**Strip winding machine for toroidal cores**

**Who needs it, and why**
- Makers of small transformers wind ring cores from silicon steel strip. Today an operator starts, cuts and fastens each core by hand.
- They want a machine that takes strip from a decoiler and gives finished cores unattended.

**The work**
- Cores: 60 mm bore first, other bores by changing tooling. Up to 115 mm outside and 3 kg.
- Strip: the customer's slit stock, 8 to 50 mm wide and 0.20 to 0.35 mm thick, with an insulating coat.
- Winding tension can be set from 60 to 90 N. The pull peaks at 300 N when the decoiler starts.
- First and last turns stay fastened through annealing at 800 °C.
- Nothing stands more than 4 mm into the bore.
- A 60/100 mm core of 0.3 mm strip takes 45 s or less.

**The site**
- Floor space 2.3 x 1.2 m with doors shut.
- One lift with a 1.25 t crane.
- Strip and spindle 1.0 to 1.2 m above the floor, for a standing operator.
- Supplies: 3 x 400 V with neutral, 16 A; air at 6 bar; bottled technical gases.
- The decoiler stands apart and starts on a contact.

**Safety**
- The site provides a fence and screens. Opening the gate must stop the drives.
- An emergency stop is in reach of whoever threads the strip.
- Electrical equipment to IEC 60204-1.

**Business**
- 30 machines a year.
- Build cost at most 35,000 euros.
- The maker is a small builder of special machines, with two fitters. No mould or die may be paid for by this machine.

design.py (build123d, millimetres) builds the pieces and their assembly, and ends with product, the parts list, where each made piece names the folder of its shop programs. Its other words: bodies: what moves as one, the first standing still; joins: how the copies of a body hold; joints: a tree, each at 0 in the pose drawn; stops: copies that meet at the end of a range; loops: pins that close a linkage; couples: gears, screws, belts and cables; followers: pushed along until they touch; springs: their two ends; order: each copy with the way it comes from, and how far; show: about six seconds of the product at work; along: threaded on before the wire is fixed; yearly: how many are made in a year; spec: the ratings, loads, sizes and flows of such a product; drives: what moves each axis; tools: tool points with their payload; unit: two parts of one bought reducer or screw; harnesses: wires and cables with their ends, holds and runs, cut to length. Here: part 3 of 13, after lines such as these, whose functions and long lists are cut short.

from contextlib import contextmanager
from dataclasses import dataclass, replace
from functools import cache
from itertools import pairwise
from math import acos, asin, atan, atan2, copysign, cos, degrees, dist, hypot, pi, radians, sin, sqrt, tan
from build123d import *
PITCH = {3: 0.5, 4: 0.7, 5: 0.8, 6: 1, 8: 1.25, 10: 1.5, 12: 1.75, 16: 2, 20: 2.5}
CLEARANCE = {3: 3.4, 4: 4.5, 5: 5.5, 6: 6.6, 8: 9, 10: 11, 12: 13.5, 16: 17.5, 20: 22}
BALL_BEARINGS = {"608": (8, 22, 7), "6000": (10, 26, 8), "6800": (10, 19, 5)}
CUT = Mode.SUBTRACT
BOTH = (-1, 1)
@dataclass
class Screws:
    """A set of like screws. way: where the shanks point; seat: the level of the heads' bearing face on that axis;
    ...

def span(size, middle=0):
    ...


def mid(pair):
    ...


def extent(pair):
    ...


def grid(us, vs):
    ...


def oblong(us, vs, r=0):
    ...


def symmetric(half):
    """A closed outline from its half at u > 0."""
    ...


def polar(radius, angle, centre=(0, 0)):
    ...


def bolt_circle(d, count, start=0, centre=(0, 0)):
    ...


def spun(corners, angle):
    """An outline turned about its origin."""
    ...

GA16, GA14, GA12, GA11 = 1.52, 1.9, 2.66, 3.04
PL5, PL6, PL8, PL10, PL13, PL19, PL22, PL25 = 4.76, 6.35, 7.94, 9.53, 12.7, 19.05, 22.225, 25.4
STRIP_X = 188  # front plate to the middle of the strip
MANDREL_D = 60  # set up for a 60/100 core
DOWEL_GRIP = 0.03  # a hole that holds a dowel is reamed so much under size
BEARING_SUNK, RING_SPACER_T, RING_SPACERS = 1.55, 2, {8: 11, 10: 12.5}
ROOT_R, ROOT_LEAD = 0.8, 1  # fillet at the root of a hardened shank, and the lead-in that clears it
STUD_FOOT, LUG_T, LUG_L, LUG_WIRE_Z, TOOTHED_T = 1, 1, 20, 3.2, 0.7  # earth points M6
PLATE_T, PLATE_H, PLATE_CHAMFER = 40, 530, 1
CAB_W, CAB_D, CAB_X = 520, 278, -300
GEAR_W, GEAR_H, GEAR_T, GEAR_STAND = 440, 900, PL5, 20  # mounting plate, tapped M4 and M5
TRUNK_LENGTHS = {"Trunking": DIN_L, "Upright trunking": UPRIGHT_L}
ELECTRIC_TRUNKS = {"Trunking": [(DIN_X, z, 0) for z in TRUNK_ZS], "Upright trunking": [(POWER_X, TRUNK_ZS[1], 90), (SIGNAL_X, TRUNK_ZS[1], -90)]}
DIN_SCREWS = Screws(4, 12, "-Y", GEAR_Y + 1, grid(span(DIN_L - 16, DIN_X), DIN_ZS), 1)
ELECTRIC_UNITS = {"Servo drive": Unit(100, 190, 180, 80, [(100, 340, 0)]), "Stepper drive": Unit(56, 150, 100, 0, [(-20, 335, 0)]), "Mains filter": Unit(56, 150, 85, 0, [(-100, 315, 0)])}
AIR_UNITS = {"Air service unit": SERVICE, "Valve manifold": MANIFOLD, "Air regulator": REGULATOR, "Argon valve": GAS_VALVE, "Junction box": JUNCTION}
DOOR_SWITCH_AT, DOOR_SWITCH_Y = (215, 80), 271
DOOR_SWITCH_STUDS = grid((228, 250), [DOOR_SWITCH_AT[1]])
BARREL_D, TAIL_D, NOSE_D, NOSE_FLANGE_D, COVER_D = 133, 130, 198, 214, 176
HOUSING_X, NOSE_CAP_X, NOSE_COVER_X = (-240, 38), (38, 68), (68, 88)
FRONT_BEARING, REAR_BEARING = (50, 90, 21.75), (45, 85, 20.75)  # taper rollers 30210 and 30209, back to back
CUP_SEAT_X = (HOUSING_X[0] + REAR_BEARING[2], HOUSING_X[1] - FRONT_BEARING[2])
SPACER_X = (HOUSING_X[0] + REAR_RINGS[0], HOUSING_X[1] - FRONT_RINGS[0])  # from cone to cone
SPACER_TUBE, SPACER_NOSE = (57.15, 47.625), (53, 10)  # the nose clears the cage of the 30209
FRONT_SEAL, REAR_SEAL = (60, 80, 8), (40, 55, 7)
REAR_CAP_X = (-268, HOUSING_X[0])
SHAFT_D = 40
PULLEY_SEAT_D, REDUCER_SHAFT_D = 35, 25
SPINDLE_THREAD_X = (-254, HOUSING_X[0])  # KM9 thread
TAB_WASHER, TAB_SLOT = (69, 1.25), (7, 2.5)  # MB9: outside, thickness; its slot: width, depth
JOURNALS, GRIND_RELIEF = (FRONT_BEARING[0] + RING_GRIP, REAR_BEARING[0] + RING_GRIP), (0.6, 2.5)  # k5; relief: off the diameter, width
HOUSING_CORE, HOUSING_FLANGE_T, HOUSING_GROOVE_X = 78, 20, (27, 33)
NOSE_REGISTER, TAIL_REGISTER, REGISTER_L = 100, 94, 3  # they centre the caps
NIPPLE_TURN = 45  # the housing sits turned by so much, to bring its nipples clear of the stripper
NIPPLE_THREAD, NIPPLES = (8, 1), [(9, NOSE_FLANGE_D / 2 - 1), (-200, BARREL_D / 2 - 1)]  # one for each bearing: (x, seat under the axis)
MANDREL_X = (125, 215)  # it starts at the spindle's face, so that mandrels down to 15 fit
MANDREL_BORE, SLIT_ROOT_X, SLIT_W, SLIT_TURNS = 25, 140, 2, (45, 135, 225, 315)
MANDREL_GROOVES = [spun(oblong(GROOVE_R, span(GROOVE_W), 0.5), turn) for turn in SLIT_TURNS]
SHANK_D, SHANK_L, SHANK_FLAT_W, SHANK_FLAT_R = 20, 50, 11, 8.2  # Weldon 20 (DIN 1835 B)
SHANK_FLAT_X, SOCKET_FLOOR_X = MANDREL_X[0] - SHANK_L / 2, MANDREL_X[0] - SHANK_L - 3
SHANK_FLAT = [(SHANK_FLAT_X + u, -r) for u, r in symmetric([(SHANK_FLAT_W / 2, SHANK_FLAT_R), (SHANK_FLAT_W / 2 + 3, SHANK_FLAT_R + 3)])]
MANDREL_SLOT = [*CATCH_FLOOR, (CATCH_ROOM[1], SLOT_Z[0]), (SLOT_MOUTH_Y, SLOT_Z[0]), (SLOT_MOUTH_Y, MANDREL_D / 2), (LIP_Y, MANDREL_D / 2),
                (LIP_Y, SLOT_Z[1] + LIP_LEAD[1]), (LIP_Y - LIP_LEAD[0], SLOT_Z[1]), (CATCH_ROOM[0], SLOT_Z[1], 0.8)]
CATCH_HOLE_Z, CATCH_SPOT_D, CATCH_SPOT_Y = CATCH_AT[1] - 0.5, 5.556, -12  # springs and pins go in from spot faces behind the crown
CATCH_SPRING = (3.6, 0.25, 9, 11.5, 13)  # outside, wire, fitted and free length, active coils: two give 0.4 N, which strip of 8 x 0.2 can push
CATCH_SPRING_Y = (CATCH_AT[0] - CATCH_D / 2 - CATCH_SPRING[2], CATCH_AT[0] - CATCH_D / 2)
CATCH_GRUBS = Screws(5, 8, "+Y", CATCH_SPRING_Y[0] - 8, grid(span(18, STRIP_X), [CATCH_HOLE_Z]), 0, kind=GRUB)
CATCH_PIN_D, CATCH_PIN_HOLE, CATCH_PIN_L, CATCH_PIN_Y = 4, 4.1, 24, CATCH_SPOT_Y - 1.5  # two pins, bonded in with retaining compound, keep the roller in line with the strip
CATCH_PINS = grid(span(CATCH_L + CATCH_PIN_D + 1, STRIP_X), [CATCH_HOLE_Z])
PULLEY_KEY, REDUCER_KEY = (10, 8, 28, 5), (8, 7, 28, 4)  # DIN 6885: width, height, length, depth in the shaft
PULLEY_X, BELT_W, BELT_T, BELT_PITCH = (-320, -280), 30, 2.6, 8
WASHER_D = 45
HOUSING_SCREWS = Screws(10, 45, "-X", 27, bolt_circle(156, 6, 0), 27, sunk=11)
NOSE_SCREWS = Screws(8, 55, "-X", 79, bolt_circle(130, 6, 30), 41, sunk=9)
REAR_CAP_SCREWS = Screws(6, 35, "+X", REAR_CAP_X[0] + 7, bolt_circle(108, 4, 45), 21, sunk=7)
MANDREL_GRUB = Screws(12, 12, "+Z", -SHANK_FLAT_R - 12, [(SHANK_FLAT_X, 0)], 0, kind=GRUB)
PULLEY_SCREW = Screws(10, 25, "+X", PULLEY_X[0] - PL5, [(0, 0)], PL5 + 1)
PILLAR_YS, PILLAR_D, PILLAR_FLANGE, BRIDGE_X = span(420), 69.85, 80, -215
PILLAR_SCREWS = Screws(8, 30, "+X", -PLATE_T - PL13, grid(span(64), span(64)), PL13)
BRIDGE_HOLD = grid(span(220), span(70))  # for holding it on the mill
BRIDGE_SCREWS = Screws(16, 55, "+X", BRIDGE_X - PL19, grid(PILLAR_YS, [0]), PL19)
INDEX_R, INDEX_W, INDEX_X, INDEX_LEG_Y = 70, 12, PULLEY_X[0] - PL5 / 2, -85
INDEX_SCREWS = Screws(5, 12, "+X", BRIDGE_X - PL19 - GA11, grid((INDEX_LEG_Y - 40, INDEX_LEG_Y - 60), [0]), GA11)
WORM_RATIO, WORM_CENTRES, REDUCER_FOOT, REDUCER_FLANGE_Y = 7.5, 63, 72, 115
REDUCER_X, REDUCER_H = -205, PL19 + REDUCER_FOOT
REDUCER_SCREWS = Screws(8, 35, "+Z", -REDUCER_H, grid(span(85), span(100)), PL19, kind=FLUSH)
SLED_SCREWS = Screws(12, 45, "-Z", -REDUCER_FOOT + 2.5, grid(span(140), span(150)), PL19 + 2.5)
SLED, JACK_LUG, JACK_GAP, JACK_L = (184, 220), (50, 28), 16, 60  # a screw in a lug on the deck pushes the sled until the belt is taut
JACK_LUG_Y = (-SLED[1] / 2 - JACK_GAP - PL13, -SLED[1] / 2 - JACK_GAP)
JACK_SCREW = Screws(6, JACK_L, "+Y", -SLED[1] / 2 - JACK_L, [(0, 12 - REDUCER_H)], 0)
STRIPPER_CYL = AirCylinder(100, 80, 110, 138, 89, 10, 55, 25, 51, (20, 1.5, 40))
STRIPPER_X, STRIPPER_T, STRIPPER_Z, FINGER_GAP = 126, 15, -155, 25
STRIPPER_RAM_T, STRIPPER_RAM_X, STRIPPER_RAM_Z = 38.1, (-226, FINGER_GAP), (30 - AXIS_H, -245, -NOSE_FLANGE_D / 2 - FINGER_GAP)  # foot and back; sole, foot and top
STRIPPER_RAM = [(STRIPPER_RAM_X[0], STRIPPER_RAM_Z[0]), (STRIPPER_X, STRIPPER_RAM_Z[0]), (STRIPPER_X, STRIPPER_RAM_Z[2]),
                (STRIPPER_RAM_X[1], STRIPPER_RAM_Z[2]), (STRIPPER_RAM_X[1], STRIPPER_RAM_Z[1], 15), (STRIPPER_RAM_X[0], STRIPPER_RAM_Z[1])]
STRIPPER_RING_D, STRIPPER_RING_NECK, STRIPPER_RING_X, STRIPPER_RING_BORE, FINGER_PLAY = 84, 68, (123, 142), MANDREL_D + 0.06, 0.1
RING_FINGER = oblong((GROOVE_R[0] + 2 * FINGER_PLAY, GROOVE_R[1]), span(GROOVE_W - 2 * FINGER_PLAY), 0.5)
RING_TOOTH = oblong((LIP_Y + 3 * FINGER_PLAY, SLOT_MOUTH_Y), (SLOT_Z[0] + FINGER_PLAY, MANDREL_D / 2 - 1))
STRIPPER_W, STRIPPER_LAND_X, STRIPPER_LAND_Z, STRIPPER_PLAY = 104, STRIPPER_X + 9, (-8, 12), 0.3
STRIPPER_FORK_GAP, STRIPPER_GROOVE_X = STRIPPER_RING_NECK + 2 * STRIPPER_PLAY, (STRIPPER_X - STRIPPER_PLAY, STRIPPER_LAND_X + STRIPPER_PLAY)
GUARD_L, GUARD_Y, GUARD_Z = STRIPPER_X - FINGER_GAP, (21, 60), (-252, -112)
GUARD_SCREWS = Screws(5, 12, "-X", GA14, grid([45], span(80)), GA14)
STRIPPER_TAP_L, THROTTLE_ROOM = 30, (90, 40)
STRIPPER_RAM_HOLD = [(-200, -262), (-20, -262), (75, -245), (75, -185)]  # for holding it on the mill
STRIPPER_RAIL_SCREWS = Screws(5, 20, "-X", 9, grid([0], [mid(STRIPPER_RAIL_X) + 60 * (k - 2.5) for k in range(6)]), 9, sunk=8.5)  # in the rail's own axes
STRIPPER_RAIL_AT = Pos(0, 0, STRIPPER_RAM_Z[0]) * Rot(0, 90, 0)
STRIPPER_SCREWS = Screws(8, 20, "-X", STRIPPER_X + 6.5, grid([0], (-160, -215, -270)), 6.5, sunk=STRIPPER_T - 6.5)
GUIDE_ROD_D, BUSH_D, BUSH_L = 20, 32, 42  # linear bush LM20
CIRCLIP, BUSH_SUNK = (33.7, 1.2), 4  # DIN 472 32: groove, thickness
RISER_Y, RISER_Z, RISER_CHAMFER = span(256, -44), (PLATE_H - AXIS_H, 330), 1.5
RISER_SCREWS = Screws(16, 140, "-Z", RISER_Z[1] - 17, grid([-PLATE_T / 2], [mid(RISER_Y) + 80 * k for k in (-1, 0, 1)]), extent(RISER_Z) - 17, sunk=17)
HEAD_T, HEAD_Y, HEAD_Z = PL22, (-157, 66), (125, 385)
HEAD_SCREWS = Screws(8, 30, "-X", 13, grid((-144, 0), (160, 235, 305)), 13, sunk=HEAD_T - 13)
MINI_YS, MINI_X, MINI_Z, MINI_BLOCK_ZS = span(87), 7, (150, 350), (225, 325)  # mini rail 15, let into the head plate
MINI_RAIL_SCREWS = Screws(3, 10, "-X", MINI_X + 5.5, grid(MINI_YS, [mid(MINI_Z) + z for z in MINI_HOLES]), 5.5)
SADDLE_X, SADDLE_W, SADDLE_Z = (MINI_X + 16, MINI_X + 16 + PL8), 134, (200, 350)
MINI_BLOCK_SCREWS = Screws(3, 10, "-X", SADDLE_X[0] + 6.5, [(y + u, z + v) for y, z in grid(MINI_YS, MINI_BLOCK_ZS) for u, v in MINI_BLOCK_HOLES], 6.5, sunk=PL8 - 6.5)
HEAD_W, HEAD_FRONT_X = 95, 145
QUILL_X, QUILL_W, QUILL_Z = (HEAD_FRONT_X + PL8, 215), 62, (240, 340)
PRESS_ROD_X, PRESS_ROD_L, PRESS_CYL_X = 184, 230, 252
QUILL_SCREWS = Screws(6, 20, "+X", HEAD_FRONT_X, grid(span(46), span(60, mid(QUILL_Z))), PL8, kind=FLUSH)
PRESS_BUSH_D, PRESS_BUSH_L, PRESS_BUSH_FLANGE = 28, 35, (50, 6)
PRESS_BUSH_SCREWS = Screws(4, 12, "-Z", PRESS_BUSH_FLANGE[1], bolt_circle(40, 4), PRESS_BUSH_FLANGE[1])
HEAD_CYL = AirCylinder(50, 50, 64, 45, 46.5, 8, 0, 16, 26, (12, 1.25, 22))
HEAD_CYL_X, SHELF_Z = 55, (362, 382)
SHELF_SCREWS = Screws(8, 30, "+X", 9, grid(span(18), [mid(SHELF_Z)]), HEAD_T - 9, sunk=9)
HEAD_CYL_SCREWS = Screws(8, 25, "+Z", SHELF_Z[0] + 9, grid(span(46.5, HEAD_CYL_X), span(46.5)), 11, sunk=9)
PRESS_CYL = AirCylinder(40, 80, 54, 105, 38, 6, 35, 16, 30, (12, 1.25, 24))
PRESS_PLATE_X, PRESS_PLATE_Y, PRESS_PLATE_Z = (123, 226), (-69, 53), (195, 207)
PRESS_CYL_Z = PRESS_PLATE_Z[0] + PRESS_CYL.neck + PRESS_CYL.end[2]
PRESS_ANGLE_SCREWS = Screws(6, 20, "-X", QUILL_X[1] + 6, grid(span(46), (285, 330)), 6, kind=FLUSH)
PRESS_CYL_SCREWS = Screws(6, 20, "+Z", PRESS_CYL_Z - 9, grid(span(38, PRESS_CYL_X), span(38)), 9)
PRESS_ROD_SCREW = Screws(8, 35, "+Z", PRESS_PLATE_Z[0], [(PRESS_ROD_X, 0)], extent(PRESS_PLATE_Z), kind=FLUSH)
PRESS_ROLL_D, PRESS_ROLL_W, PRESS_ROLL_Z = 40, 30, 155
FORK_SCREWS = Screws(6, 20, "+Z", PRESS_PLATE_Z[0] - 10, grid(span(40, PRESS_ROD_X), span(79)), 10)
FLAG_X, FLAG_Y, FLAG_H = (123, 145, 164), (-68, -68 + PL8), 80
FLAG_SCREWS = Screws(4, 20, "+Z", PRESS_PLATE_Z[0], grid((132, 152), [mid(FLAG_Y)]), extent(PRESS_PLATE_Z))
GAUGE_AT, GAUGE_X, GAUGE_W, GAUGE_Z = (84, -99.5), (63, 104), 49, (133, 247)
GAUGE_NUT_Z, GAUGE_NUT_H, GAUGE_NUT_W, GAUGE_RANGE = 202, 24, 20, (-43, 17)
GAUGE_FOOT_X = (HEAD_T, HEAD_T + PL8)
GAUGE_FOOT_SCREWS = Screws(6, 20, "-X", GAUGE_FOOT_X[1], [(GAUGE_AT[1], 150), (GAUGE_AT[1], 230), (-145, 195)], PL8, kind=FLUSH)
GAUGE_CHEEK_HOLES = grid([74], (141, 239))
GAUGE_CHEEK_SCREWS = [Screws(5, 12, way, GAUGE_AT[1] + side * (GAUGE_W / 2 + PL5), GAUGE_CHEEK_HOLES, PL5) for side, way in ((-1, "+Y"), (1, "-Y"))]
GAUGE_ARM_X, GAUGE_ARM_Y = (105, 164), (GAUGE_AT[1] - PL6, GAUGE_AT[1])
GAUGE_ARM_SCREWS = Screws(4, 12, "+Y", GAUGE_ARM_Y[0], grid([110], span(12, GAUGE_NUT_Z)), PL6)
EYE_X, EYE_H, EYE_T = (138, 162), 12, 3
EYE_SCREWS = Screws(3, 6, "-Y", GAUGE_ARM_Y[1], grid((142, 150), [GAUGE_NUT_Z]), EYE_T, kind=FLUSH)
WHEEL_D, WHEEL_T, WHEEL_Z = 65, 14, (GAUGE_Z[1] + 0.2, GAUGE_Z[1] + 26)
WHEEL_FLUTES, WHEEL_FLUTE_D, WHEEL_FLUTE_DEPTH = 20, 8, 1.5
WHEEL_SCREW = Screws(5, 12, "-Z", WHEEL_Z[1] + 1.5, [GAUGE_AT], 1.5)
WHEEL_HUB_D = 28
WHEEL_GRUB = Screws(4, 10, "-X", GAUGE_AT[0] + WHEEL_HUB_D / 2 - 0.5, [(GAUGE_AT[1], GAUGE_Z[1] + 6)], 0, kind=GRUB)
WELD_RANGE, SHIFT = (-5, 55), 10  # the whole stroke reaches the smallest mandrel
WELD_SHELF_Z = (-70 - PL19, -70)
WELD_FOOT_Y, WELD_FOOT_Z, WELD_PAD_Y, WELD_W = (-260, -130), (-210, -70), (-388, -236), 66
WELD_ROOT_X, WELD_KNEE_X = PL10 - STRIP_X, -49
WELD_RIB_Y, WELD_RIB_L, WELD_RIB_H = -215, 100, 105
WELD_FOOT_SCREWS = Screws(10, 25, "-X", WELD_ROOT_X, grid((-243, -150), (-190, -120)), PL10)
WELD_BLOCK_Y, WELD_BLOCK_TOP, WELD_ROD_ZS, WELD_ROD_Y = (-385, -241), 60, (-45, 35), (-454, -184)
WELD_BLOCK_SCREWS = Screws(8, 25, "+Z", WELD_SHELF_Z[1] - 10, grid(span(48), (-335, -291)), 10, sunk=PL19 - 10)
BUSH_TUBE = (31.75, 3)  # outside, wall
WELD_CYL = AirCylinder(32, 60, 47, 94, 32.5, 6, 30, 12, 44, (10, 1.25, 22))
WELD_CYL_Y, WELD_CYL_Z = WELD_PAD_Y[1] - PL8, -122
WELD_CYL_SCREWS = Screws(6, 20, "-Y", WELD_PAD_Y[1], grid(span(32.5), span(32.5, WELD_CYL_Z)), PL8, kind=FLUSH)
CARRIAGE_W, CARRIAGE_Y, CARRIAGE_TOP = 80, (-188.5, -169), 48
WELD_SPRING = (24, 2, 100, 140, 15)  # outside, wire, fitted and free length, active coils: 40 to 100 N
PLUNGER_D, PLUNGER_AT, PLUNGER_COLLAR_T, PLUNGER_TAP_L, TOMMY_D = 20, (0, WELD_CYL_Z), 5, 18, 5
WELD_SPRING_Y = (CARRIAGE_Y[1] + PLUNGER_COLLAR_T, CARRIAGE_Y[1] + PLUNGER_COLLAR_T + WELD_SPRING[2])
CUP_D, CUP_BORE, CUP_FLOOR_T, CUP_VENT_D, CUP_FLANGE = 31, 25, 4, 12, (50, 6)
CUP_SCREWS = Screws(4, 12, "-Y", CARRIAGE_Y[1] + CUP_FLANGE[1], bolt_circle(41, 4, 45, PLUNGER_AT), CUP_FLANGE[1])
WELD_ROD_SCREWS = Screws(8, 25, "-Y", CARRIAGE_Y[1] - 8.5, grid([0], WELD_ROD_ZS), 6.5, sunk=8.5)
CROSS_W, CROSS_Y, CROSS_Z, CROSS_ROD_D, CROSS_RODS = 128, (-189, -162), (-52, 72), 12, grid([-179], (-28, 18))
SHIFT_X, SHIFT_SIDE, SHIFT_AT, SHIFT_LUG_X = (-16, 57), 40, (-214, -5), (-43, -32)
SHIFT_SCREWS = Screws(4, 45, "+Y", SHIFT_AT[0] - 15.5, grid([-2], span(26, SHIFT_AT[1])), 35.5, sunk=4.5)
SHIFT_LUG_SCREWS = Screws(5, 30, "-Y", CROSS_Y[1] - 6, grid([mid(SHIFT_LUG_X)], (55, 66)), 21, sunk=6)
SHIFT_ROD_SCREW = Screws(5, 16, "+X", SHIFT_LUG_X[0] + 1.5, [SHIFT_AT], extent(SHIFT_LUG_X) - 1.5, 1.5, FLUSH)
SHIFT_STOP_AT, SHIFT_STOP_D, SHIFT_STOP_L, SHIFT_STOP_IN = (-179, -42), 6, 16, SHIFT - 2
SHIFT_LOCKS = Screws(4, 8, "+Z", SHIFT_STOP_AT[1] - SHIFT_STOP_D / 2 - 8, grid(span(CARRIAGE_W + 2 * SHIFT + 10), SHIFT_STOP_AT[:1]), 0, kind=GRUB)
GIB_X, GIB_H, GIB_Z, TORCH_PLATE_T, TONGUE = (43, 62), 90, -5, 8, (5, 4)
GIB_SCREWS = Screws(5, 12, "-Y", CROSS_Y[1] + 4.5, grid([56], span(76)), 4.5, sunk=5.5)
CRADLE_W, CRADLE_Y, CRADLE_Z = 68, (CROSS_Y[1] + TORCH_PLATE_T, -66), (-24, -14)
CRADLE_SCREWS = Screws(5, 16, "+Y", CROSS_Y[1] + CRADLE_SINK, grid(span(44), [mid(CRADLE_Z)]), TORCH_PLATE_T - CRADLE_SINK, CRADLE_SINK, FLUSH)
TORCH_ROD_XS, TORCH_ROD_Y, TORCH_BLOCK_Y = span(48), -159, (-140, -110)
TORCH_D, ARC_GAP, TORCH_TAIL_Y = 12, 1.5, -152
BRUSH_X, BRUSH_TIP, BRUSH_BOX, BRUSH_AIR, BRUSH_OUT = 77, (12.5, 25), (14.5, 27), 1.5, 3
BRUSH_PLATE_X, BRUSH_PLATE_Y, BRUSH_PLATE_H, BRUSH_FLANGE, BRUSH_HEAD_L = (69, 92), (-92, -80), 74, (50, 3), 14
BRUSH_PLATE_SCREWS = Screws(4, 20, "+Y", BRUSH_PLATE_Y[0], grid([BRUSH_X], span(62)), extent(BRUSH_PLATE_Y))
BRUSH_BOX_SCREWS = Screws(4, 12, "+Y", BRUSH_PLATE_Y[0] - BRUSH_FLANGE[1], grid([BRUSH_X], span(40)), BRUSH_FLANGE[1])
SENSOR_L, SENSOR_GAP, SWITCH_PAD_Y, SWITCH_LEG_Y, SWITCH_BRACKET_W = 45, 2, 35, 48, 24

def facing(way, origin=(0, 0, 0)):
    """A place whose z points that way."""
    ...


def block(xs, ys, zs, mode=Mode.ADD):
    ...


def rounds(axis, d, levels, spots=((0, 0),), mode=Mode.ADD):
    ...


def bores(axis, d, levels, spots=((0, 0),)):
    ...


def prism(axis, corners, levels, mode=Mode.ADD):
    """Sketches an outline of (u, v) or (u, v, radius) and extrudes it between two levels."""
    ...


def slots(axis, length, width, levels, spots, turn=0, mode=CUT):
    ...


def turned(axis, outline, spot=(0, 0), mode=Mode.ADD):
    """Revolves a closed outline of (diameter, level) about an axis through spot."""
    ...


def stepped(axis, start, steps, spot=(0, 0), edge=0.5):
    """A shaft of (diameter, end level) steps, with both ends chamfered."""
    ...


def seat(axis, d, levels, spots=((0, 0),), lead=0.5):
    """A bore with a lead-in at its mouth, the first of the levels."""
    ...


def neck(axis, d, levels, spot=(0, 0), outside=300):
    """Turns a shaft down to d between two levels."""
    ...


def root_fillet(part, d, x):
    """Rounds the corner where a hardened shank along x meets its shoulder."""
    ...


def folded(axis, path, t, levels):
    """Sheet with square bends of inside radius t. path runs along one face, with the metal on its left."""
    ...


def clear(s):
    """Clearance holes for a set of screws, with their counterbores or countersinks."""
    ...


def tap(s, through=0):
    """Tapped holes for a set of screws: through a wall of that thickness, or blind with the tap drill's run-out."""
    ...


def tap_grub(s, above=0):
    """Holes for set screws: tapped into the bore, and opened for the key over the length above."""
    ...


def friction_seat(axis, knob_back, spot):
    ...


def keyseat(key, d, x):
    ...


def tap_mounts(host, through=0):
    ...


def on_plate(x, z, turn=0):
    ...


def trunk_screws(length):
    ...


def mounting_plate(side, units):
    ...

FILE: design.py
def make_electric_plate():
    with BuildPart() as p:
        mounting_plate(-1, ELECTRIC_UNITS)
        tap(DIN_SCREWS, GEAR_T)
        for name, places in ELECTRIC_TRUNKS.items():
            with Locations(*[on_plate(*spot) for spot in places]):
                tap(trunk_screws(TRUNK_LENGTHS[name]), GEAR_T)
        tap_mounts("Electric plate", GEAR_T)
    return p.part


def make_air_plate():
    with BuildPart() as p:
        mounting_plate(1, AIR_UNITS)
        tap_mounts("Air plate", GEAR_T)
    return p.part


def make_door_switch_bracket():
    (x, z), wall = DOOR_SWITCH_AT, CAB_W / 2 - GA14 - STUD_FOOT
    with BuildPart() as p:
        folded("Z", [(wall, DOOR_SWITCH_STUDS[0][0] - 12), (wall, DOOR_SWITCH_Y), (x - 14, DOOR_SWITCH_Y)], GA11, span(SWITCH_BRACKET_W, z))
        bores("Y", 12.5, (DOOR_SWITCH_Y - GA11, DOOR_SWITCH_Y), [DOOR_SWITCH_AT])  # sensor M12x1
        bores("X", CLEARANCE[6], (wall - GA11, wall), DOOR_SWITCH_STUDS)
    return p.part


# ---------------------------------------------------------------- spindle, its drive and the stripper
def make_spindle_housing():
    (tail, nose), (near, far), flange, step, barrel = HOUSING_X, HOUSING_GROOVE_X, HOUSING_FLANGE_T, BRIDGE_X + 5, BARREL_D - 0.04
    with BuildPart() as p:
        turned("X", [(HOUSING_CORE, tail), (TAIL_D - 2, tail), (TAIL_D - 0.04, tail + 1), (TAIL_D - 0.04, step - 3), (barrel, step), (barrel, 0), (NOSE_FLANGE_D, 0),
                     (NOSE_FLANGE_D, flange - 0.5), (NOSE_FLANGE_D - 1, flange), (NOSE_D, flange), (NOSE_D, near), (COVER_D + 2, near), (COVER_D + 2, far), (NOSE_D, far),
                     (NOSE_D, nose - 1), (NOSE_D - 2, nose), (HOUSING_CORE, nose)])
        seat("X", NOSE_REGISTER, (nose, nose - REGISTER_L))
        seat("X", TAIL_REGISTER, (tail, tail + REGISTER_L))
        seat("X", FRONT_BEARING[1], (nose - REGISTER_L, CUP_SEAT_X[1]))  # housing seat 30210, H7
        seat("X", REAR_BEARING[1], (tail + REGISTER_L, CUP_SEAT_X[0]))  # housing seat 30209, H7
        with Locations(Rot(-NIPPLE_TURN, 0, 0)):
            clear(HOUSING_SCREWS)
            tap(NOSE_SCREWS)
            tap(REAR_CAP_SCREWS)
        for x, r in NIPPLES:
            bores("Z", 13, (-r - 2, -r), [(x, 0)])
            bores("Z", NIPPLE_THREAD[0], (-r, 8 - r), [(x, 0)])
            bores("Z", NIPPLE_THREAD[0] - NIPPLE_THREAD[1], (-r, 0), [(x, 0)])
    return p.part


def register(d, bore, face, way):
    """The spigot that centres a cap in the housing, round the bearing's cup."""
    tip = face + way * (REGISTER_L - 0.3)
    turned("X", [(bore + 1, face), (d - 0.03, face), (d - 0.03, tip - way * 0.5), (d - 1, tip), (bore + 1, tip)])

def make_nose_cap():
    back, front = NOSE_CAP_X
    bore, bevel = 72, 5
    with BuildPart() as p:
        turned("X", [(bore, back), (NOSE_D - 2, back), (NOSE_D, back + 1), (NOSE_D, front - bevel), (NOSE_D - 2 * bevel, front), (bore, front)])
        register(NOSE_REGISTER, FRONT_BEARING[1], back, -1)
        seat("X", FRONT_SEAL[1], (front, front - FRONT_SEAL[2]))  # lip seal, H8
        clear(NOSE_SCREWS)
    return p.part


def make_nose_cover():
    back, front = NOSE_COVER_X
    with BuildPart() as p:
        stepped("X", back, [(COVER_D, front)], edge=1)
        bores("X", SHAFT_D + 1, NOSE_COVER_X)
        bores("X", FRONT_SEAL[0] + 6, (back, back + 2))  # dust gap ahead of the seal
        block(NOSE_COVER_X, (-COVER_D / 2, BRUSH_PLATE_Y[1]), span(COVER_D), CUT)
        block((back, BRUSH_X + BRUSH_BOX[0] / 2 + BRUSH_AIR), (-COVER_D / 2, 0), span(BRUSH_BOX[1] + 2 * BRUSH_AIR), CUT)
        tap(BRUSH_PLATE_SCREWS)
        clear(NOSE_SCREWS)
    return p.part


def make_brush_insulator():
    w, h = BRUSH_BOX
    with BuildPart() as p:
        block(BRUSH_PLATE_X, BRUSH_PLATE_Y, span(BRUSH_PLATE_H))
        block((BRUSH_PLATE_X[0], BRUSH_X + w / 2 + 0.2), BRUSH_PLATE_Y, span(h + 0.4), CUT)
        clear(BRUSH_PLATE_SCREWS)
        tap(BRUSH_BOX_SCREWS, extent(BRUSH_PLATE_Y))
    return p.part


def make_rear_cap():
    back, front = REAR_CAP_X
    with BuildPart() as p:
        stepped("X", back, [(TAIL_D - 3, front)], edge=1)
        bores("X", REAR_SEAL[0] + 6, REAR_CAP_X)
        bores("X", 76, (back + 11, front))
        register(TAIL_REGISTER, REAR_BEARING[1], front, 1)
        seat("X", REAR_SEAL[1], (back, back + REAR_SEAL[2]))  # lip seal, H8
        clear(REAR_CAP_SCREWS)
    return p.part


def make_spindle():
    (front, rear), (under, wide), (start, end), collar = JOURNALS, GRIND_RELIEF, SPINDLE_THREAD_X, NOSE_CAP_X
    tail, nose, pulley, thread_d = PULLEY_X[0] + 1, MANDREL_X[0], PULLEY_SEAT_D - 0.02, REAR_BEARING[0]
    with BuildPart() as p:
        turned("X", [(0, tail), (pulley - 2, tail), (pulley, tail + 1), (pulley, PULLEY_X[1]), (REAR_SEAL[0] - 1.4, PULLEY_X[1]), (REAR_SEAL[0], PULLEY_X[1] + 2), (REAR_SEAL[0], start),
                     (thread_d - 2, start), (thread_d, start + 1), (thread_d, end + 1), (rear, end + 1), (rear, SPACER_X[0] + 3), (47, SPACER_X[0] + 5), (47, SPACER_X[1] + 0.5),
                     (front - 1, SPACER_X[1] + 0.5), (front, SPACER_X[1] + 2), (front, collar[0]), (FRONT_SEAL[0], collar[0]), (FRONT_SEAL[0], collar[1] - 1), (FRONT_SEAL[0] - 1, collar[1]),
                     (SHAFT_D, collar[1]), (SHAFT_D, nose - 0.5), (SHAFT_D - 1, nose), (0, nose)])
        for d, x in ((pulley, PULLEY_X[1] - wide), (front, collar[0] - wide)):
            neck("X", d - under, (x, x + wide))
        seat("X", SHANK_D, (nose, SOCKET_FLOOR_X), lead=ROOT_LEAD)  # Weldon 20 holder
        tap_grub(MANDREL_GRUB)
        slots("Z", 2 * (end - start + 4), TAB_SLOT[0], (thread_d / 2 - TAB_SLOT[1], thread_d), [(start, 0)])
        keyseat(PULLEY_KEY, PULLEY_SEAT_D, mid(PULLEY_X))
        tap(PULLEY_SCREW)
    return p.part


def make_bearing_spacer():
    """Ground to length, it sets the preload."""
    with BuildPart() as p:
        stepped("X", SPACER_X[0], [(SPACER_NOSE[0], SPACER_X[0] + SPACER_NOSE[1]), (SPACER_TUBE[0], SPACER_X[1])])
        bores("X", SPACER_TUBE[1], SPACER_X)
    return p.part


def make_mandrel():
    """One for each bore of core. The set screw on the shank's flat drives it and keeps it in."""
    (shoulder, tip), shank = MANDREL_X, SHANK_D - 0.02
    with BuildPart() as p:
        stepped("X", shoulder - SHANK_L, [(shank, shoulder), (MANDREL_D, tip)], edge=1)  # Weldon 20 shank
        root_fillet(p, shank, shoulder)
        prism("Y", SHANK_FLAT, span(SHANK_D), CUT)
        turned("X", [(0, SLIT_ROOT_X - 0.3 * MANDREL_BORE), (MANDREL_BORE, SLIT_ROOT_X), (MANDREL_BORE, tip), (0, tip)], mode=CUT)
        bores("Y", CATCH_SPOT_D, (-MANDREL_D / 2, CATCH_SPOT_Y), CATCH_GRUBS.spots + CATCH_PINS)
        tap(CATCH_GRUBS)
        bores("Y", CATCH_GRUBS.d - PITCH[CATCH_GRUBS.d], (CATCH_SPOT_Y, CATCH_SPRING_Y[1]), CATCH_GRUBS.spots)
        bores("Y", CATCH_PIN_HOLE, (CATCH_SPOT_Y, CATCH_SPRING_Y[1]), CATCH_PINS)
        for outline in (MANDREL_SLOT, *MANDREL_GROOVES):
            prism("X", outline, MANDREL_X, CUT)
        for turn in SLIT_TURNS[:2]:
            with BuildSketch(Plane.XY.rotated((turn, 0, 0))) as slit:
                with Locations((tip, 0)):
                    SlotOverall(2 * (tip - SLIT_ROOT_X - SLIT_W / 2), SLIT_W)
            extrude(slit.sketch, MANDREL_D, both=True, mode=CUT)
    return p.part


def make_end_washer():
    with BuildPart() as p:
        rounds("X", WASHER_D, (0, PL5))
        bores("X", CLEARANCE[10], (0, PL5))
    return p.part


def make_index_washer():
    with BuildPart() as p:
        rounds("X", WASHER_D, (0, PL5))
        prism("X", oblong((-INDEX_R, 0), span(INDEX_W), 2), (0, PL5))
        bores("X", CLEARANCE[10], (0, PL5))
    return p.part


def make_index_bracket():
    face = BRIDGE_X - PL19
    with BuildPart() as p:
        folded("Z", [(face, INDEX_LEG_Y - 70), (face, INDEX_LEG_Y), (INDEX_X - 14, INDEX_LEG_Y)], GA11, span(SWITCH_BRACKET_W))
        bores("Y", 12.5, (INDEX_LEG_Y - GA11, INDEX_LEG_Y), [(INDEX_X, 0)])  # sensor M12x1
        clear(INDEX_SCREWS)
    return p.part


def make_pillar_flange():
    with BuildPart() as p:
        prism("X", oblong(span(PILLAR_FLANGE), span(PILLAR_FLANGE), 2), (-PLATE_T - PL13, -PLATE_T))
        clear(PILLAR_SCREWS)
    return p.part


def make_pillar():
    with BuildPart() as p:
        stepped("X", BRIDGE_X, [(PILLAR_D, -PLATE_T - PL13)], edge=2)
        with Locations((0, PILLAR_YS[0], 0)):
            tap(BRIDGE_SCREWS)
    return p.part


def make_tail_bridge():
    """Steadies the housing's tail against the belt's pull."""
    xs, end = (BRIDGE_X - PL19, BRIDGE_X), PILLAR_YS[1] + 40
    with BuildPart() as p:
        prism("X", symmetric([(60, -90, 30), (end, -38, 15), (end, 38, 15), (60, 90, 30)]), xs)
        bores("X", TAIL_D + 0.08, xs)
        bores("X", CLEARANCE[8], xs, BRIDGE_HOLD)
        clear(BRIDGE_SCREWS)
        tap(INDEX_SCREWS, PL19)
    return p.part


def make_reducer_sled():
    """Its slots tension the belt."""
    zs = (-REDUCER_H, -REDUCER_FOOT)
    with BuildPart() as p:
        prism("Z", oblong(span(SLED[0]), span(SLED[1]), 8), zs)
        clear(REDUCER_SCREWS)
        slots("Z", 36, CLEARANCE[SLED_SCREWS.d], zs, SLED_SCREWS.spots, turn=90)
    return p.part


def make_jack_lug():
    w, h = JACK_LUG
    with BuildPart() as p:
        prism("Y", symmetric([(w / 2, -REDUCER_H), (w / 2, h - REDUCER_H, 8)]), JACK_LUG_Y)
        bores("Y", JACK_SCREW.d, JACK_LUG_Y, JACK_SCREW.spots)
    return p.part


def make_stripper_ring():
    """Changed with the mandrel: once that is drawn out, it lifts out of the fork."""
    with BuildPart() as p:
        stepped("X", STRIPPER_RING_X[0], [(STRIPPER_RING_D, STRIPPER_RING_X[1])])
        neck("X", STRIPPER_RING_NECK, STRIPPER_GROOVE_X)
        for x in STRIPPER_GROOVE_X:
            root_fillet(p, STRIPPER_RING_NECK, x)
        bores("X", STRIPPER_RING_BORE, STRIPPER_RING_X)
        for outline in (RING_TOOTH, *[spun(RING_FINGER, turn) for turn in SLIT_TURNS]):
            prism("X", outline, STRIPPER_RING_X)
    return p.part


def make_stripper_plate():
    face, stem, (_, foot), (low, top), room = STRIPPER_X + STRIPPER_T, 44, STRIPPER_SCREWS.spots[-1], STRIPPER_LAND_Z, STRIPPER_RING_D + 4
    with BuildPart() as p:
        prism("X", symmetric([(stem / 2, foot - 20, 10), (STRIPPER_W / 2, STRIPPER_RAM_Z[2], 60), (STRIPPER_W / 2, top, 4)]), (STRIPPER_X, face))
        slots("X", 2 * STRIPPER_FORK_GAP, STRIPPER_FORK_GAP, (STRIPPER_X, face), [(0, STRIPPER_FORK_GAP / 2)], turn=90)
        for floor, end in ((STRIPPER_LAND_X, room / 2), (STRIPPER_LAND_X - 1, low)):
            prism("X", oblong(span(room), (-room / 2, end), 7), (floor, face), CUT)
        clear(STRIPPER_SCREWS)
    return p.part


def make_stripper_guard():
    inner, outer = GUARD_Y
    with BuildPart() as p:
        folded("Z", [(0, outer), (0, inner), (GUARD_L, inner)], GA14, span(extent(GUARD_Z)))
        clear(GUARD_SCREWS)
    return p.part


def make_stripper_ram():
    (d, pitch, _), back = STRIPPER_CYL.end, STRIPPER_RAM_X[1]
    with BuildPart() as p:
        prism("Y", STRIPPER_RAM, span(STRIPPER_RAM_T))
        bores("Y", CLEARANCE[8], span(STRIPPER_RAM_T), STRIPPER_RAM_HOLD)
        bores("X", d, (back, back + STRIPPER_TAP_L), [(0, STRIPPER_Z)])  # rod end M20x1.5
        bores("X", d - pitch, (back, back + STRIPPER_TAP_L + 4), [(0, STRIPPER_Z)])
        tap(STRIPPER_SCREWS)
        with Locations(STRIPPER_RAIL_AT):
            tap(STRIPPER_RAIL_SCREWS)  # rail bed 20
    return p.part


def guide_rod(length):
    """Ground shafting from z = 0, tapped M8 in that end."""
    stepped("Z", 0, [(GUIDE_ROD_D - 0.02, length)], edge=1)
    tap(Screws(8, 23, "+Z", 0, [(0, 0)], 0))


def make_guide_rod():
    with BuildPart() as p:
        guide_rod(extent(WELD_ROD_Y))  # rod LM20
    return p.part


# ---------------------------------------------------------------- presser head
def make_riser():
    with BuildPart() as p:
        block((-PLATE_T, 0), RISER_Y, RISER_Z)
        chamfer(p.edges().group_by(Axis.Z)[-1], RISER_CHAMFER)
        clear(RISER_SCREWS)
        tap(HEAD_SCREWS)
    return p.part


def make_head_plate():
    with BuildPart() as p:
        block((0, HEAD_T), HEAD_Y, HEAD_Z)
        for y in MINI_YS:
            prism("X", oblong(span(36, y), (HEAD_Z[0] - 10, MINI_Z[1] + 6), 7), (MINI_X, HEAD_T), CUT)
        tap(MINI_RAIL_SCREWS, MINI_X)
        clear(HEAD_SCREWS)
        clear(SHELF_SCREWS)
        tap(GAUGE_FOOT_SCREWS)
        tap_mounts("Head plate")
    return p.part


def make_head_shelf():
    with BuildPart() as p:
        block((HEAD_T, HEAD_CYL_X + HEAD_CYL.side / 2), span(HEAD_CYL.side), SHELF_Z)
        bores("Z", HEAD_CYL.rod + 2, SHELF_Z, [(HEAD_CYL_X, 0)])
        clear(HEAD_CYL_SCREWS)
        tap(SHELF_SCREWS)
    return p.part


def make_head_saddle():
    with BuildPart() as p:
        prism("X", oblong(span(SADDLE_W), SADDLE_Z, 2), SADDLE_X)
        clear(MINI_BLOCK_SCREWS)
    return p.part


def make_head_cheek():
    root = SADDLE_X[1]
    with BuildPart() as p:
        prism("Y", [(root, SADDLE_Z[0] + 8), (110, QUILL_Z[0]), (HEAD_FRONT_X, QUILL_Z[0]), (HEAD_FRONT_X, QUILL_Z[1]), (root, QUILL_Z[1])], span(PL8))
        tap_mounts("Head cheek", PL8)
    return p.part


def make_head_front():
    with BuildPart() as p:
        block((HEAD_FRONT_X, QUILL_X[0]), span(HEAD_W), QUILL_Z)
        clear(QUILL_SCREWS)
    return p.part


def make_head_lug():
    zs = (SADDLE_Z[1] - PL19, SADDLE_Z[1])
    with BuildPart() as p:
        block((SADDLE_X[1], HEAD_CYL_X + 18), span(36), zs)
        bores("Z", HEAD_CYL.end[0], zs, [(HEAD_CYL_X, 0)])
    return p.part


def make_presser_guide():
    with BuildPart() as p:
        block(QUILL_X, span(QUILL_W), QUILL_Z)
        bores("Z", PRESS_BUSH_D, QUILL_Z, [(PRESS_ROD_X, 0)])
        tap(QUILL_SCREWS)
        tap(PRESS_ANGLE_SCREWS)
        with Locations(facing("-Z", (PRESS_ROD_X, 0, QUILL_Z[0])), facing("+Z", (PRESS_ROD_X, 0, QUILL_Z[1]))):
            tap(PRESS_BUSH_SCREWS)
    return p.part


def make_presser_bush():
    flange_d, flange_t = PRESS_BUSH_FLANGE
    with BuildPart() as p:
        stepped("Z", -PRESS_BUSH_L, [(PRESS_BUSH_D - 0.02, 0), (flange_d, flange_t), (30, flange_t + 4)])
        bores("Z", GUIDE_ROD_D + 0.03, (-PRESS_BUSH_L, flange_t + 4))
        clear(PRESS_BUSH_SCREWS)
    return p.part


def make_presser_angle():
    back, front, under, leg_t = QUILL_X[1], PRESS_CYL_X + 29, PRESS_CYL_SCREWS.seat, PRESS_ANGLE_SCREWS.grip
    with BuildPart() as p:
        prism("Y", [(back, under), (front, under), (front, PRESS_CYL_Z), (back + leg_t, PRESS_CYL_Z), (back + leg_t, QUILL_Z[1]), (back, QUILL_Z[1])], span(QUILL_W))
        bores("Z", PRESS_CYL.spigot + 0.2, (under, PRESS_CYL_Z), [(PRESS_CYL_X, 0)])  # ISO mounting 40
        clear(PRESS_CYL_SCREWS)
        clear(PRESS_ANGLE_SCREWS)
    return p.part


def make_presser_rod():
    with BuildPart() as p:
        guide_rod(PRESS_ROD_L)
    return p.part


def make_presser_plate():
    (x0, x1), (y0, y1), ear, tip = PRESS_PLATE_X, PRESS_PLATE_Y, 18, PRESS_CYL_X + 18
    with BuildPart() as p:
        prism("Z", [(x0, y0, 2), (x1, y0, 2), (x1, -ear, 7), (tip, -ear, 7), (tip, ear, 7), (x1, ear, 7), (x1, y1, 2), (x0, y1, 2)], PRESS_PLATE_Z)
        bores("Z", PRESS_CYL.end[0], PRESS_PLATE_Z, [(PRESS_CYL_X, 0)])
        clear(PRESS_ROD_SCREW)
        clear(FLAG_SCREWS)
        tap(FORK_SCREWS, extent(PRESS_PLATE_Z))
    return p.part


def make_presser_fork():
    """Of laminate, so that no weld current leaves the core through the roller's bearings."""
    under, top, width = FORK_SCREWS.seat, PRESS_PLATE_Z[0], 50
    with BuildPart() as p:
        block((PRESS_ROD_X - 28, STRIP_X + width / 2), span(94), (under, top))
        prism("X", symmetric([(13, PRESS_ROLL_Z - 12, 10), (13, under, 10), (25, under), (25, top)]), span(width, STRIP_X))
        block(span(PRESS_ROLL_W + 1, STRIP_X), span(50), (PRESS_ROLL_Z - 12, under), CUT)
        bores("X", 10 - DOWEL_GRIP, span(width, STRIP_X), [(0, PRESS_ROLL_Z)])
        clear(FORK_SCREWS)
    return p.part


def roller(d, width, bearing):
    """A roller along x with a seat for a ball bearing (bore, outside, width) in each end."""
    stepped("X", -width / 2, [(d, width / 2)])
    bores("X", bearing[1] - 3, span(width))
    for side in BOTH:
        seat("X", bearing[1] - 0.01, (side * width / 2, side * (width / 2 - BEARING_SUNK - bearing[2])), lead=0.3)


def bearing_sleeve(width, bearing):
    """Between the inner rings of that roller. Its belly keeps it near the axis until the axle is in."""
    (bore, outside, ring), nose_l = bearing, 1.5
    end, nose = width / 2 - BEARING_SUNK - ring, RING_SPACERS[bore]
    stepped("X", -end, [(nose, nose_l - end), (outside - 4, end - nose_l), (nose, end)], edge=0.2)
    bores("X", bore + 0.2, span(width))


def make_presser_sleeve():
    with BuildPart() as p:
        bearing_sleeve(PRESS_ROLL_W, BALL_BEARINGS["6000"])
    return p.part


def make_presser_roller():
    with BuildPart() as p:
        roller(PRESS_ROLL_D, PRESS_ROLL_W, BALL_BEARINGS["6000"])
    return p.part


def make_presser_flag():
    (x0, x1, x2), foot = FLAG_X, PRESS_PLATE_Z[1]
    with BuildPart() as p:
        prism("Y", [(x0, foot), (x2, foot), (x2, foot + FLAG_H), (x1, foot + FLAG_H), (x1, foot + 18), (x0, foot + 18)], FLAG_Y)
        tap(FLAG_SCREWS)
    return p.part


def make_gauge_foot():
    with BuildPart() as p:
        block(GAUGE_FOOT_X, (HEAD_Y[0], GAUGE_AT[1] + GAUGE_W / 2 + PL5), GAUGE_Z)
        clear(GAUGE_FOOT_SCREWS)
    return p.part


def make_gauge_cheek():
    with BuildPart() as p:
        block((GAUGE_FOOT_X[1], GAUGE_AT[0] + 2), span(PL5), GAUGE_Z)
        bores("Y", CLEARANCE[5], span(PL5), GAUGE_CHEEK_HOLES)
    return p.part


def make_gauge_column():
    way = (GAUGE_NUT_Z - GAUGE_NUT_H / 2 + GAUGE_RANGE[0], GAUGE_NUT_Z + GAUGE_NUT_H / 2 + GAUGE_RANGE[1])
    with BuildPart() as p:
        block(GAUGE_X, span(GAUGE_W, GAUGE_AT[1]), GAUGE_Z)
        prism("X", oblong(span(GAUGE_NUT_W + 0.1, GAUGE_AT[1]), way, 5), (GAUGE_AT[0] - 11, GAUGE_X[1]), CUT)
        bores("Z", 10.1, (GAUGE_Z[0], way[0]), [GAUGE_AT])
        bores("Z", 8, (way[1], GAUGE_Z[1]), [GAUGE_AT])
        friction_seat("Z", WHEEL_Z[0], GAUGE_AT)
        for screws in GAUGE_CHEEK_SCREWS:
            tap(screws)
    return p.part


def make_gauge_screw():
    shoulder = GAUGE_NUT_Z + GAUGE_NUT_H / 2 + GAUGE_RANGE[1] - 0.5
    with BuildPart() as p:
        stepped("Z", GAUGE_Z[0] - 5, [(15.875, GAUGE_Z[0]), (10, shoulder), (7.95, WHEEL_Z[1])], GAUGE_AT)
        block((GAUGE_AT[0] + 3.5, GAUGE_AT[0] + 4), span(8, GAUGE_AT[1]), (GAUGE_Z[1] + 2, WHEEL_Z[1] - WHEEL_T), CUT)
        tap(WHEEL_SCREW)
    return p.part


def make_gauge_nut():
    zs, tip = span(GAUGE_NUT_H, GAUGE_NUT_Z), GAUGE_ARM_X[0] + 10
    with BuildPart() as p:
        prism("X", oblong(span(GAUGE_NUT_W, GAUGE_AT[1]), zs, 5.5), (GAUGE_AT[0] - 10, tip))
        block((GAUGE_ARM_X[0], tip), (GAUGE_AT[1] - GAUGE_NUT_W / 2, GAUGE_AT[1]), zs, CUT)
        bores("Z", 10, zs, [GAUGE_AT])
        tap(GAUGE_ARM_SCREWS, GAUGE_NUT_W / 2)
    return p.part


def make_gauge_arm():
    with BuildPart() as p:
        block(GAUGE_ARM_X, GAUGE_ARM_Y, span(GAUGE_NUT_H, GAUGE_NUT_Z))
        block(EYE_X, (GAUGE_ARM_Y[1] - EYE_T, GAUGE_ARM_Y[1]), span(GAUGE_NUT_H, GAUGE_NUT_Z), CUT)
        clear(GAUGE_ARM_SCREWS)
        tap(EYE_SCREWS, PL6 - EYE_T)
    return p.part


def make_gauge_wheel():
    with BuildPart() as p:
        stepped("Z", WHEEL_Z[0], [(WHEEL_HUB_D, WHEEL_Z[1] - WHEEL_T), (WHEEL_D, WHEEL_Z[1])], GAUGE_AT)
        bores("Z", WHEEL_FLUTE_D, WHEEL_Z, bolt_circle(WHEEL_D + WHEEL_FLUTE_D - 2 * WHEEL_FLUTE_DEPTH, WHEEL_FLUTES, 180 / WHEEL_FLUTES, GAUGE_AT))
        bores("Z", 8, WHEEL_Z, [GAUGE_AT, polar(25, 126, GAUGE_AT)])
        tap_grub(WHEEL_GRUB)
    return p.part

# ---------------------------------------------------------------- weld head
def make_weld_foot():
    with BuildPart() as p:
        block((-STRIP_X, WELD_ROOT_X), WELD_FOOT_Y, WELD_FOOT_Z)
        clear(WELD_FOOT_SCREWS)
    return p.part


def make_weld_bracket():
    (near, far), (pad_near, pad_far), slant = WELD_FOOT_Y, WELD_PAD_Y, tan(radians(44))
    with BuildPart() as p:
        prism("Z", [(WELD_ROOT_X, near), (WELD_KNEE_X - (near - pad_near) * slant, near), (WELD_KNEE_X, pad_near), (WELD_W / 2, pad_near),
                    (WELD_W / 2, pad_far), (WELD_KNEE_X, pad_far), (WELD_KNEE_X - (far - pad_far) * slant, far), (WELD_ROOT_X, far)], WELD_SHELF_Z)
        clear(WELD_BLOCK_SCREWS)
    return p.part


def make_weld_rib():
    with BuildPart() as p:
        prism("Y", [(0, 0), (0, -WELD_RIB_H), (12, -WELD_RIB_H), (WELD_RIB_L, -12), (WELD_RIB_L, 0)], span(PL13))
    return p.part


def make_weld_hanger():
    ys = (WELD_CYL_Y, WELD_PAD_Y[1])
    with BuildPart() as p:
        block(span(54), ys, (WELD_CYL_Z - 27, WELD_SHELF_Z[0]))
        bores("Y", WELD_CYL.spigot + 0.2, ys, [(0, WELD_CYL_Z)])  # ISO mounting 32
        clear(WELD_CYL_SCREWS)
    return p.part


def make_weld_guide():
    with BuildPart() as p:
        block(span(WELD_W), WELD_BLOCK_Y, (WELD_SHELF_Z[1], WELD_BLOCK_TOP))
        bores("Y", BUSH_D, WELD_BLOCK_Y, grid([0], WELD_ROD_ZS))  # bush seat LM20
        for y, inward in zip(WELD_BLOCK_Y, (1, -1)):
            bores("Y", CIRCLIP[0], (y + inward * (BUSH_SUNK - CIRCLIP[1] - 0.1), y + inward * BUSH_SUNK), grid([0], WELD_ROD_ZS))
        tap(WELD_BLOCK_SCREWS)
    return p.part


def make_bush_spacer():
    """Holds the two ball bushes of a rod against their circlips, and stores their grease."""
    length = extent(WELD_BLOCK_Y) - 2 * (BUSH_SUNK + BUSH_L) - 0.3
    with BuildPart() as p:
        rounds("Z", BUSH_TUBE[0], span(length))
        bores("Z", BUSH_TUBE[0] - 2 * BUSH_TUBE[1], span(length))
    return p.part


def make_weld_carriage():
    half, tail, pad_y = CARRIAGE_W / 2, CUP_FLANGE[0] / 2, SHIFT_AT[0] + SHIFT_SIDE / 2
    with BuildPart() as p:
        prism("Y", symmetric([(tail, WELD_CYL_Z - tail, 12), (tail, -90, 12), (half, -58), (half, CARRIAGE_TOP, 6)]), CARRIAGE_Y)
        block((SHIFT_X[0], SHIFT_X[0] + 28), (pad_y, CARRIAGE_Y[0]), span(SHIFT_SIDE, SHIFT_AT[1]))
        bores("Y", GUIDE_ROD_D, (CARRIAGE_Y[0], WELD_ROD_Y[1]), grid([0], WELD_ROD_ZS))
        bores("Y", PLUNGER_D, CARRIAGE_Y, [PLUNGER_AT])
        bores("X", CROSS_ROD_D + 0.03, span(CARRIAGE_W), CROSS_RODS)
        clear(WELD_ROD_SCREWS)
        tap(SHIFT_SCREWS)
        tap(CUP_SCREWS)
        tap_mounts("Weld carriage")
    return p.part


def make_weld_plunger():
    """On the piston rod. Its collar pushes the spring and draws the carriage back; its nose keeps the spring from closing solid."""
    back, (collar, floor), (thread_d, pitch, _) = CARRIAGE_Y[0], WELD_SPRING_Y, WELD_CYL.end
    nose_d, tip = WELD_SPRING[0] - 2 * WELD_SPRING[1] - 1, floor - WELD_CYL.stroke
    with BuildPart() as p:
        stepped("Y", back, [(PLUNGER_D - 0.2, CARRIAGE_Y[1]), (CUP_BORE - 0.6, collar), (nose_d, tip)], PLUNGER_AT, edge=1)
        bores("Y", thread_d, (back, back + PLUNGER_TAP_L), [PLUNGER_AT])  # rod end M10x1.25
        bores("Y", round(thread_d - pitch, 1), (back, back + PLUNGER_TAP_L + 4), [PLUNGER_AT])
        bores("X", TOMMY_D, span(nose_d), [(mid((collar, tip)), WELD_CYL_Z)])  # a bar holds it while the rod's nut is tightened
    return p.part


def coil(outside, wire, length):
    """A compression spring as fitted."""
    with BuildPart() as p:
        rounds("Z", outside, (0, length))
        bores("Z", outside - 2 * wire, (0, length))
    return p.part


def make_weld_spring():
    return coil(*WELD_SPRING[:3])


def make_catch_spring():
    return coil(*CATCH_SPRING[:3])


def make_spring_cup():
    """Guides the spring, and keeps weld spatter off it."""
    mouth, floor = CARRIAGE_Y[1], WELD_SPRING_Y[1]
    with BuildPart() as p:
        stepped("Y", mouth, [(CUP_FLANGE[0], mouth + CUP_FLANGE[1]), (CUP_D, floor + CUP_FLOOR_T)], PLUNGER_AT)
        bores("Y", CUP_BORE, (mouth, floor), [PLUNGER_AT])
        bores("Y", CUP_VENT_D, (floor, floor + CUP_FLOOR_T), [PLUNGER_AT])
        clear(CUP_SCREWS)
    return p.part


def make_cross_slide():
    half = CARRIAGE_W / 2 + SHIFT
    with BuildPart() as p:
        block(span(CROSS_W), CROSS_Y, CROSS_Z)
        prism("Y", symmetric([(half, CROSS_Z[0]), (half, CARRIAGE_TOP + 1, 5)]), (CROSS_Y[0], CARRIAGE_Y[1] + 0.5), CUT)
        bores("X", CROSS_ROD_D - DOWEL_GRIP, span(CROSS_W), CROSS_RODS)
        bores("X", SHIFT_STOP_D, span(CROSS_W), [SHIFT_STOP_AT])
        tap_grub(SHIFT_LOCKS)
        clear(SHIFT_LUG_SCREWS)
        with Locations(*[Pos(0, 0, GIB_Z) * Rot(0, turn, 0) for turn in (0, 180)]):
            tap(GIB_SCREWS)
    return p.part


def make_cross_rod():
    with BuildPart() as p:
        stepped("X", -CROSS_W / 2, [(CROSS_ROD_D, CROSS_W / 2)])
    return p.part


def make_shift_lug():
    (y, z), root = SHIFT_AT, CROSS_Y[0]
    with BuildPart() as p:
        prism("X", [(root, z - 10), (root, CROSS_Z[1]), (root - 18, CROSS_Z[1]), (y - 8, z + 15), (y - 8, z - 10)], SHIFT_LUG_X)
        tap(SHIFT_LUG_SCREWS)
        clear(SHIFT_ROD_SCREW)
    return p.part


def make_torch_gib():
    """It stands 0.2 off the slide, so that its lip clamps the torch plate at the height set."""
    face = CROSS_Y[1]
    with BuildPart() as p:
        block(GIB_X, (face + 0.2, face + 10), span(GIB_H))
        block((GIB_X[0], GIB_X[0] + TONGUE[0]), (face, face + TONGUE[1]), span(GIB_H), CUT)
        clear(GIB_SCREWS)
    return p.part


def make_torch_plate():
    face, half = CROSS_Y[1], GIB_X[0] - 0.1
    with BuildPart() as p:
        prism("Z", symmetric([(half + TONGUE[0], face), (half + TONGUE[0], face + TONGUE[1]), (half, face + TONGUE[1]), (half, CRADLE_Y[0])]), span(70, GIB_Z))
        bores("Y", 10.02, (face, CRADLE_Y[0]), grid(TORCH_ROD_XS, [0]))
        bores("Y", 2 * TORCH_D, (face, CRADLE_Y[0]))  # room behind the torch's back cap
        clear(CRADLE_SCREWS)
    return p.part
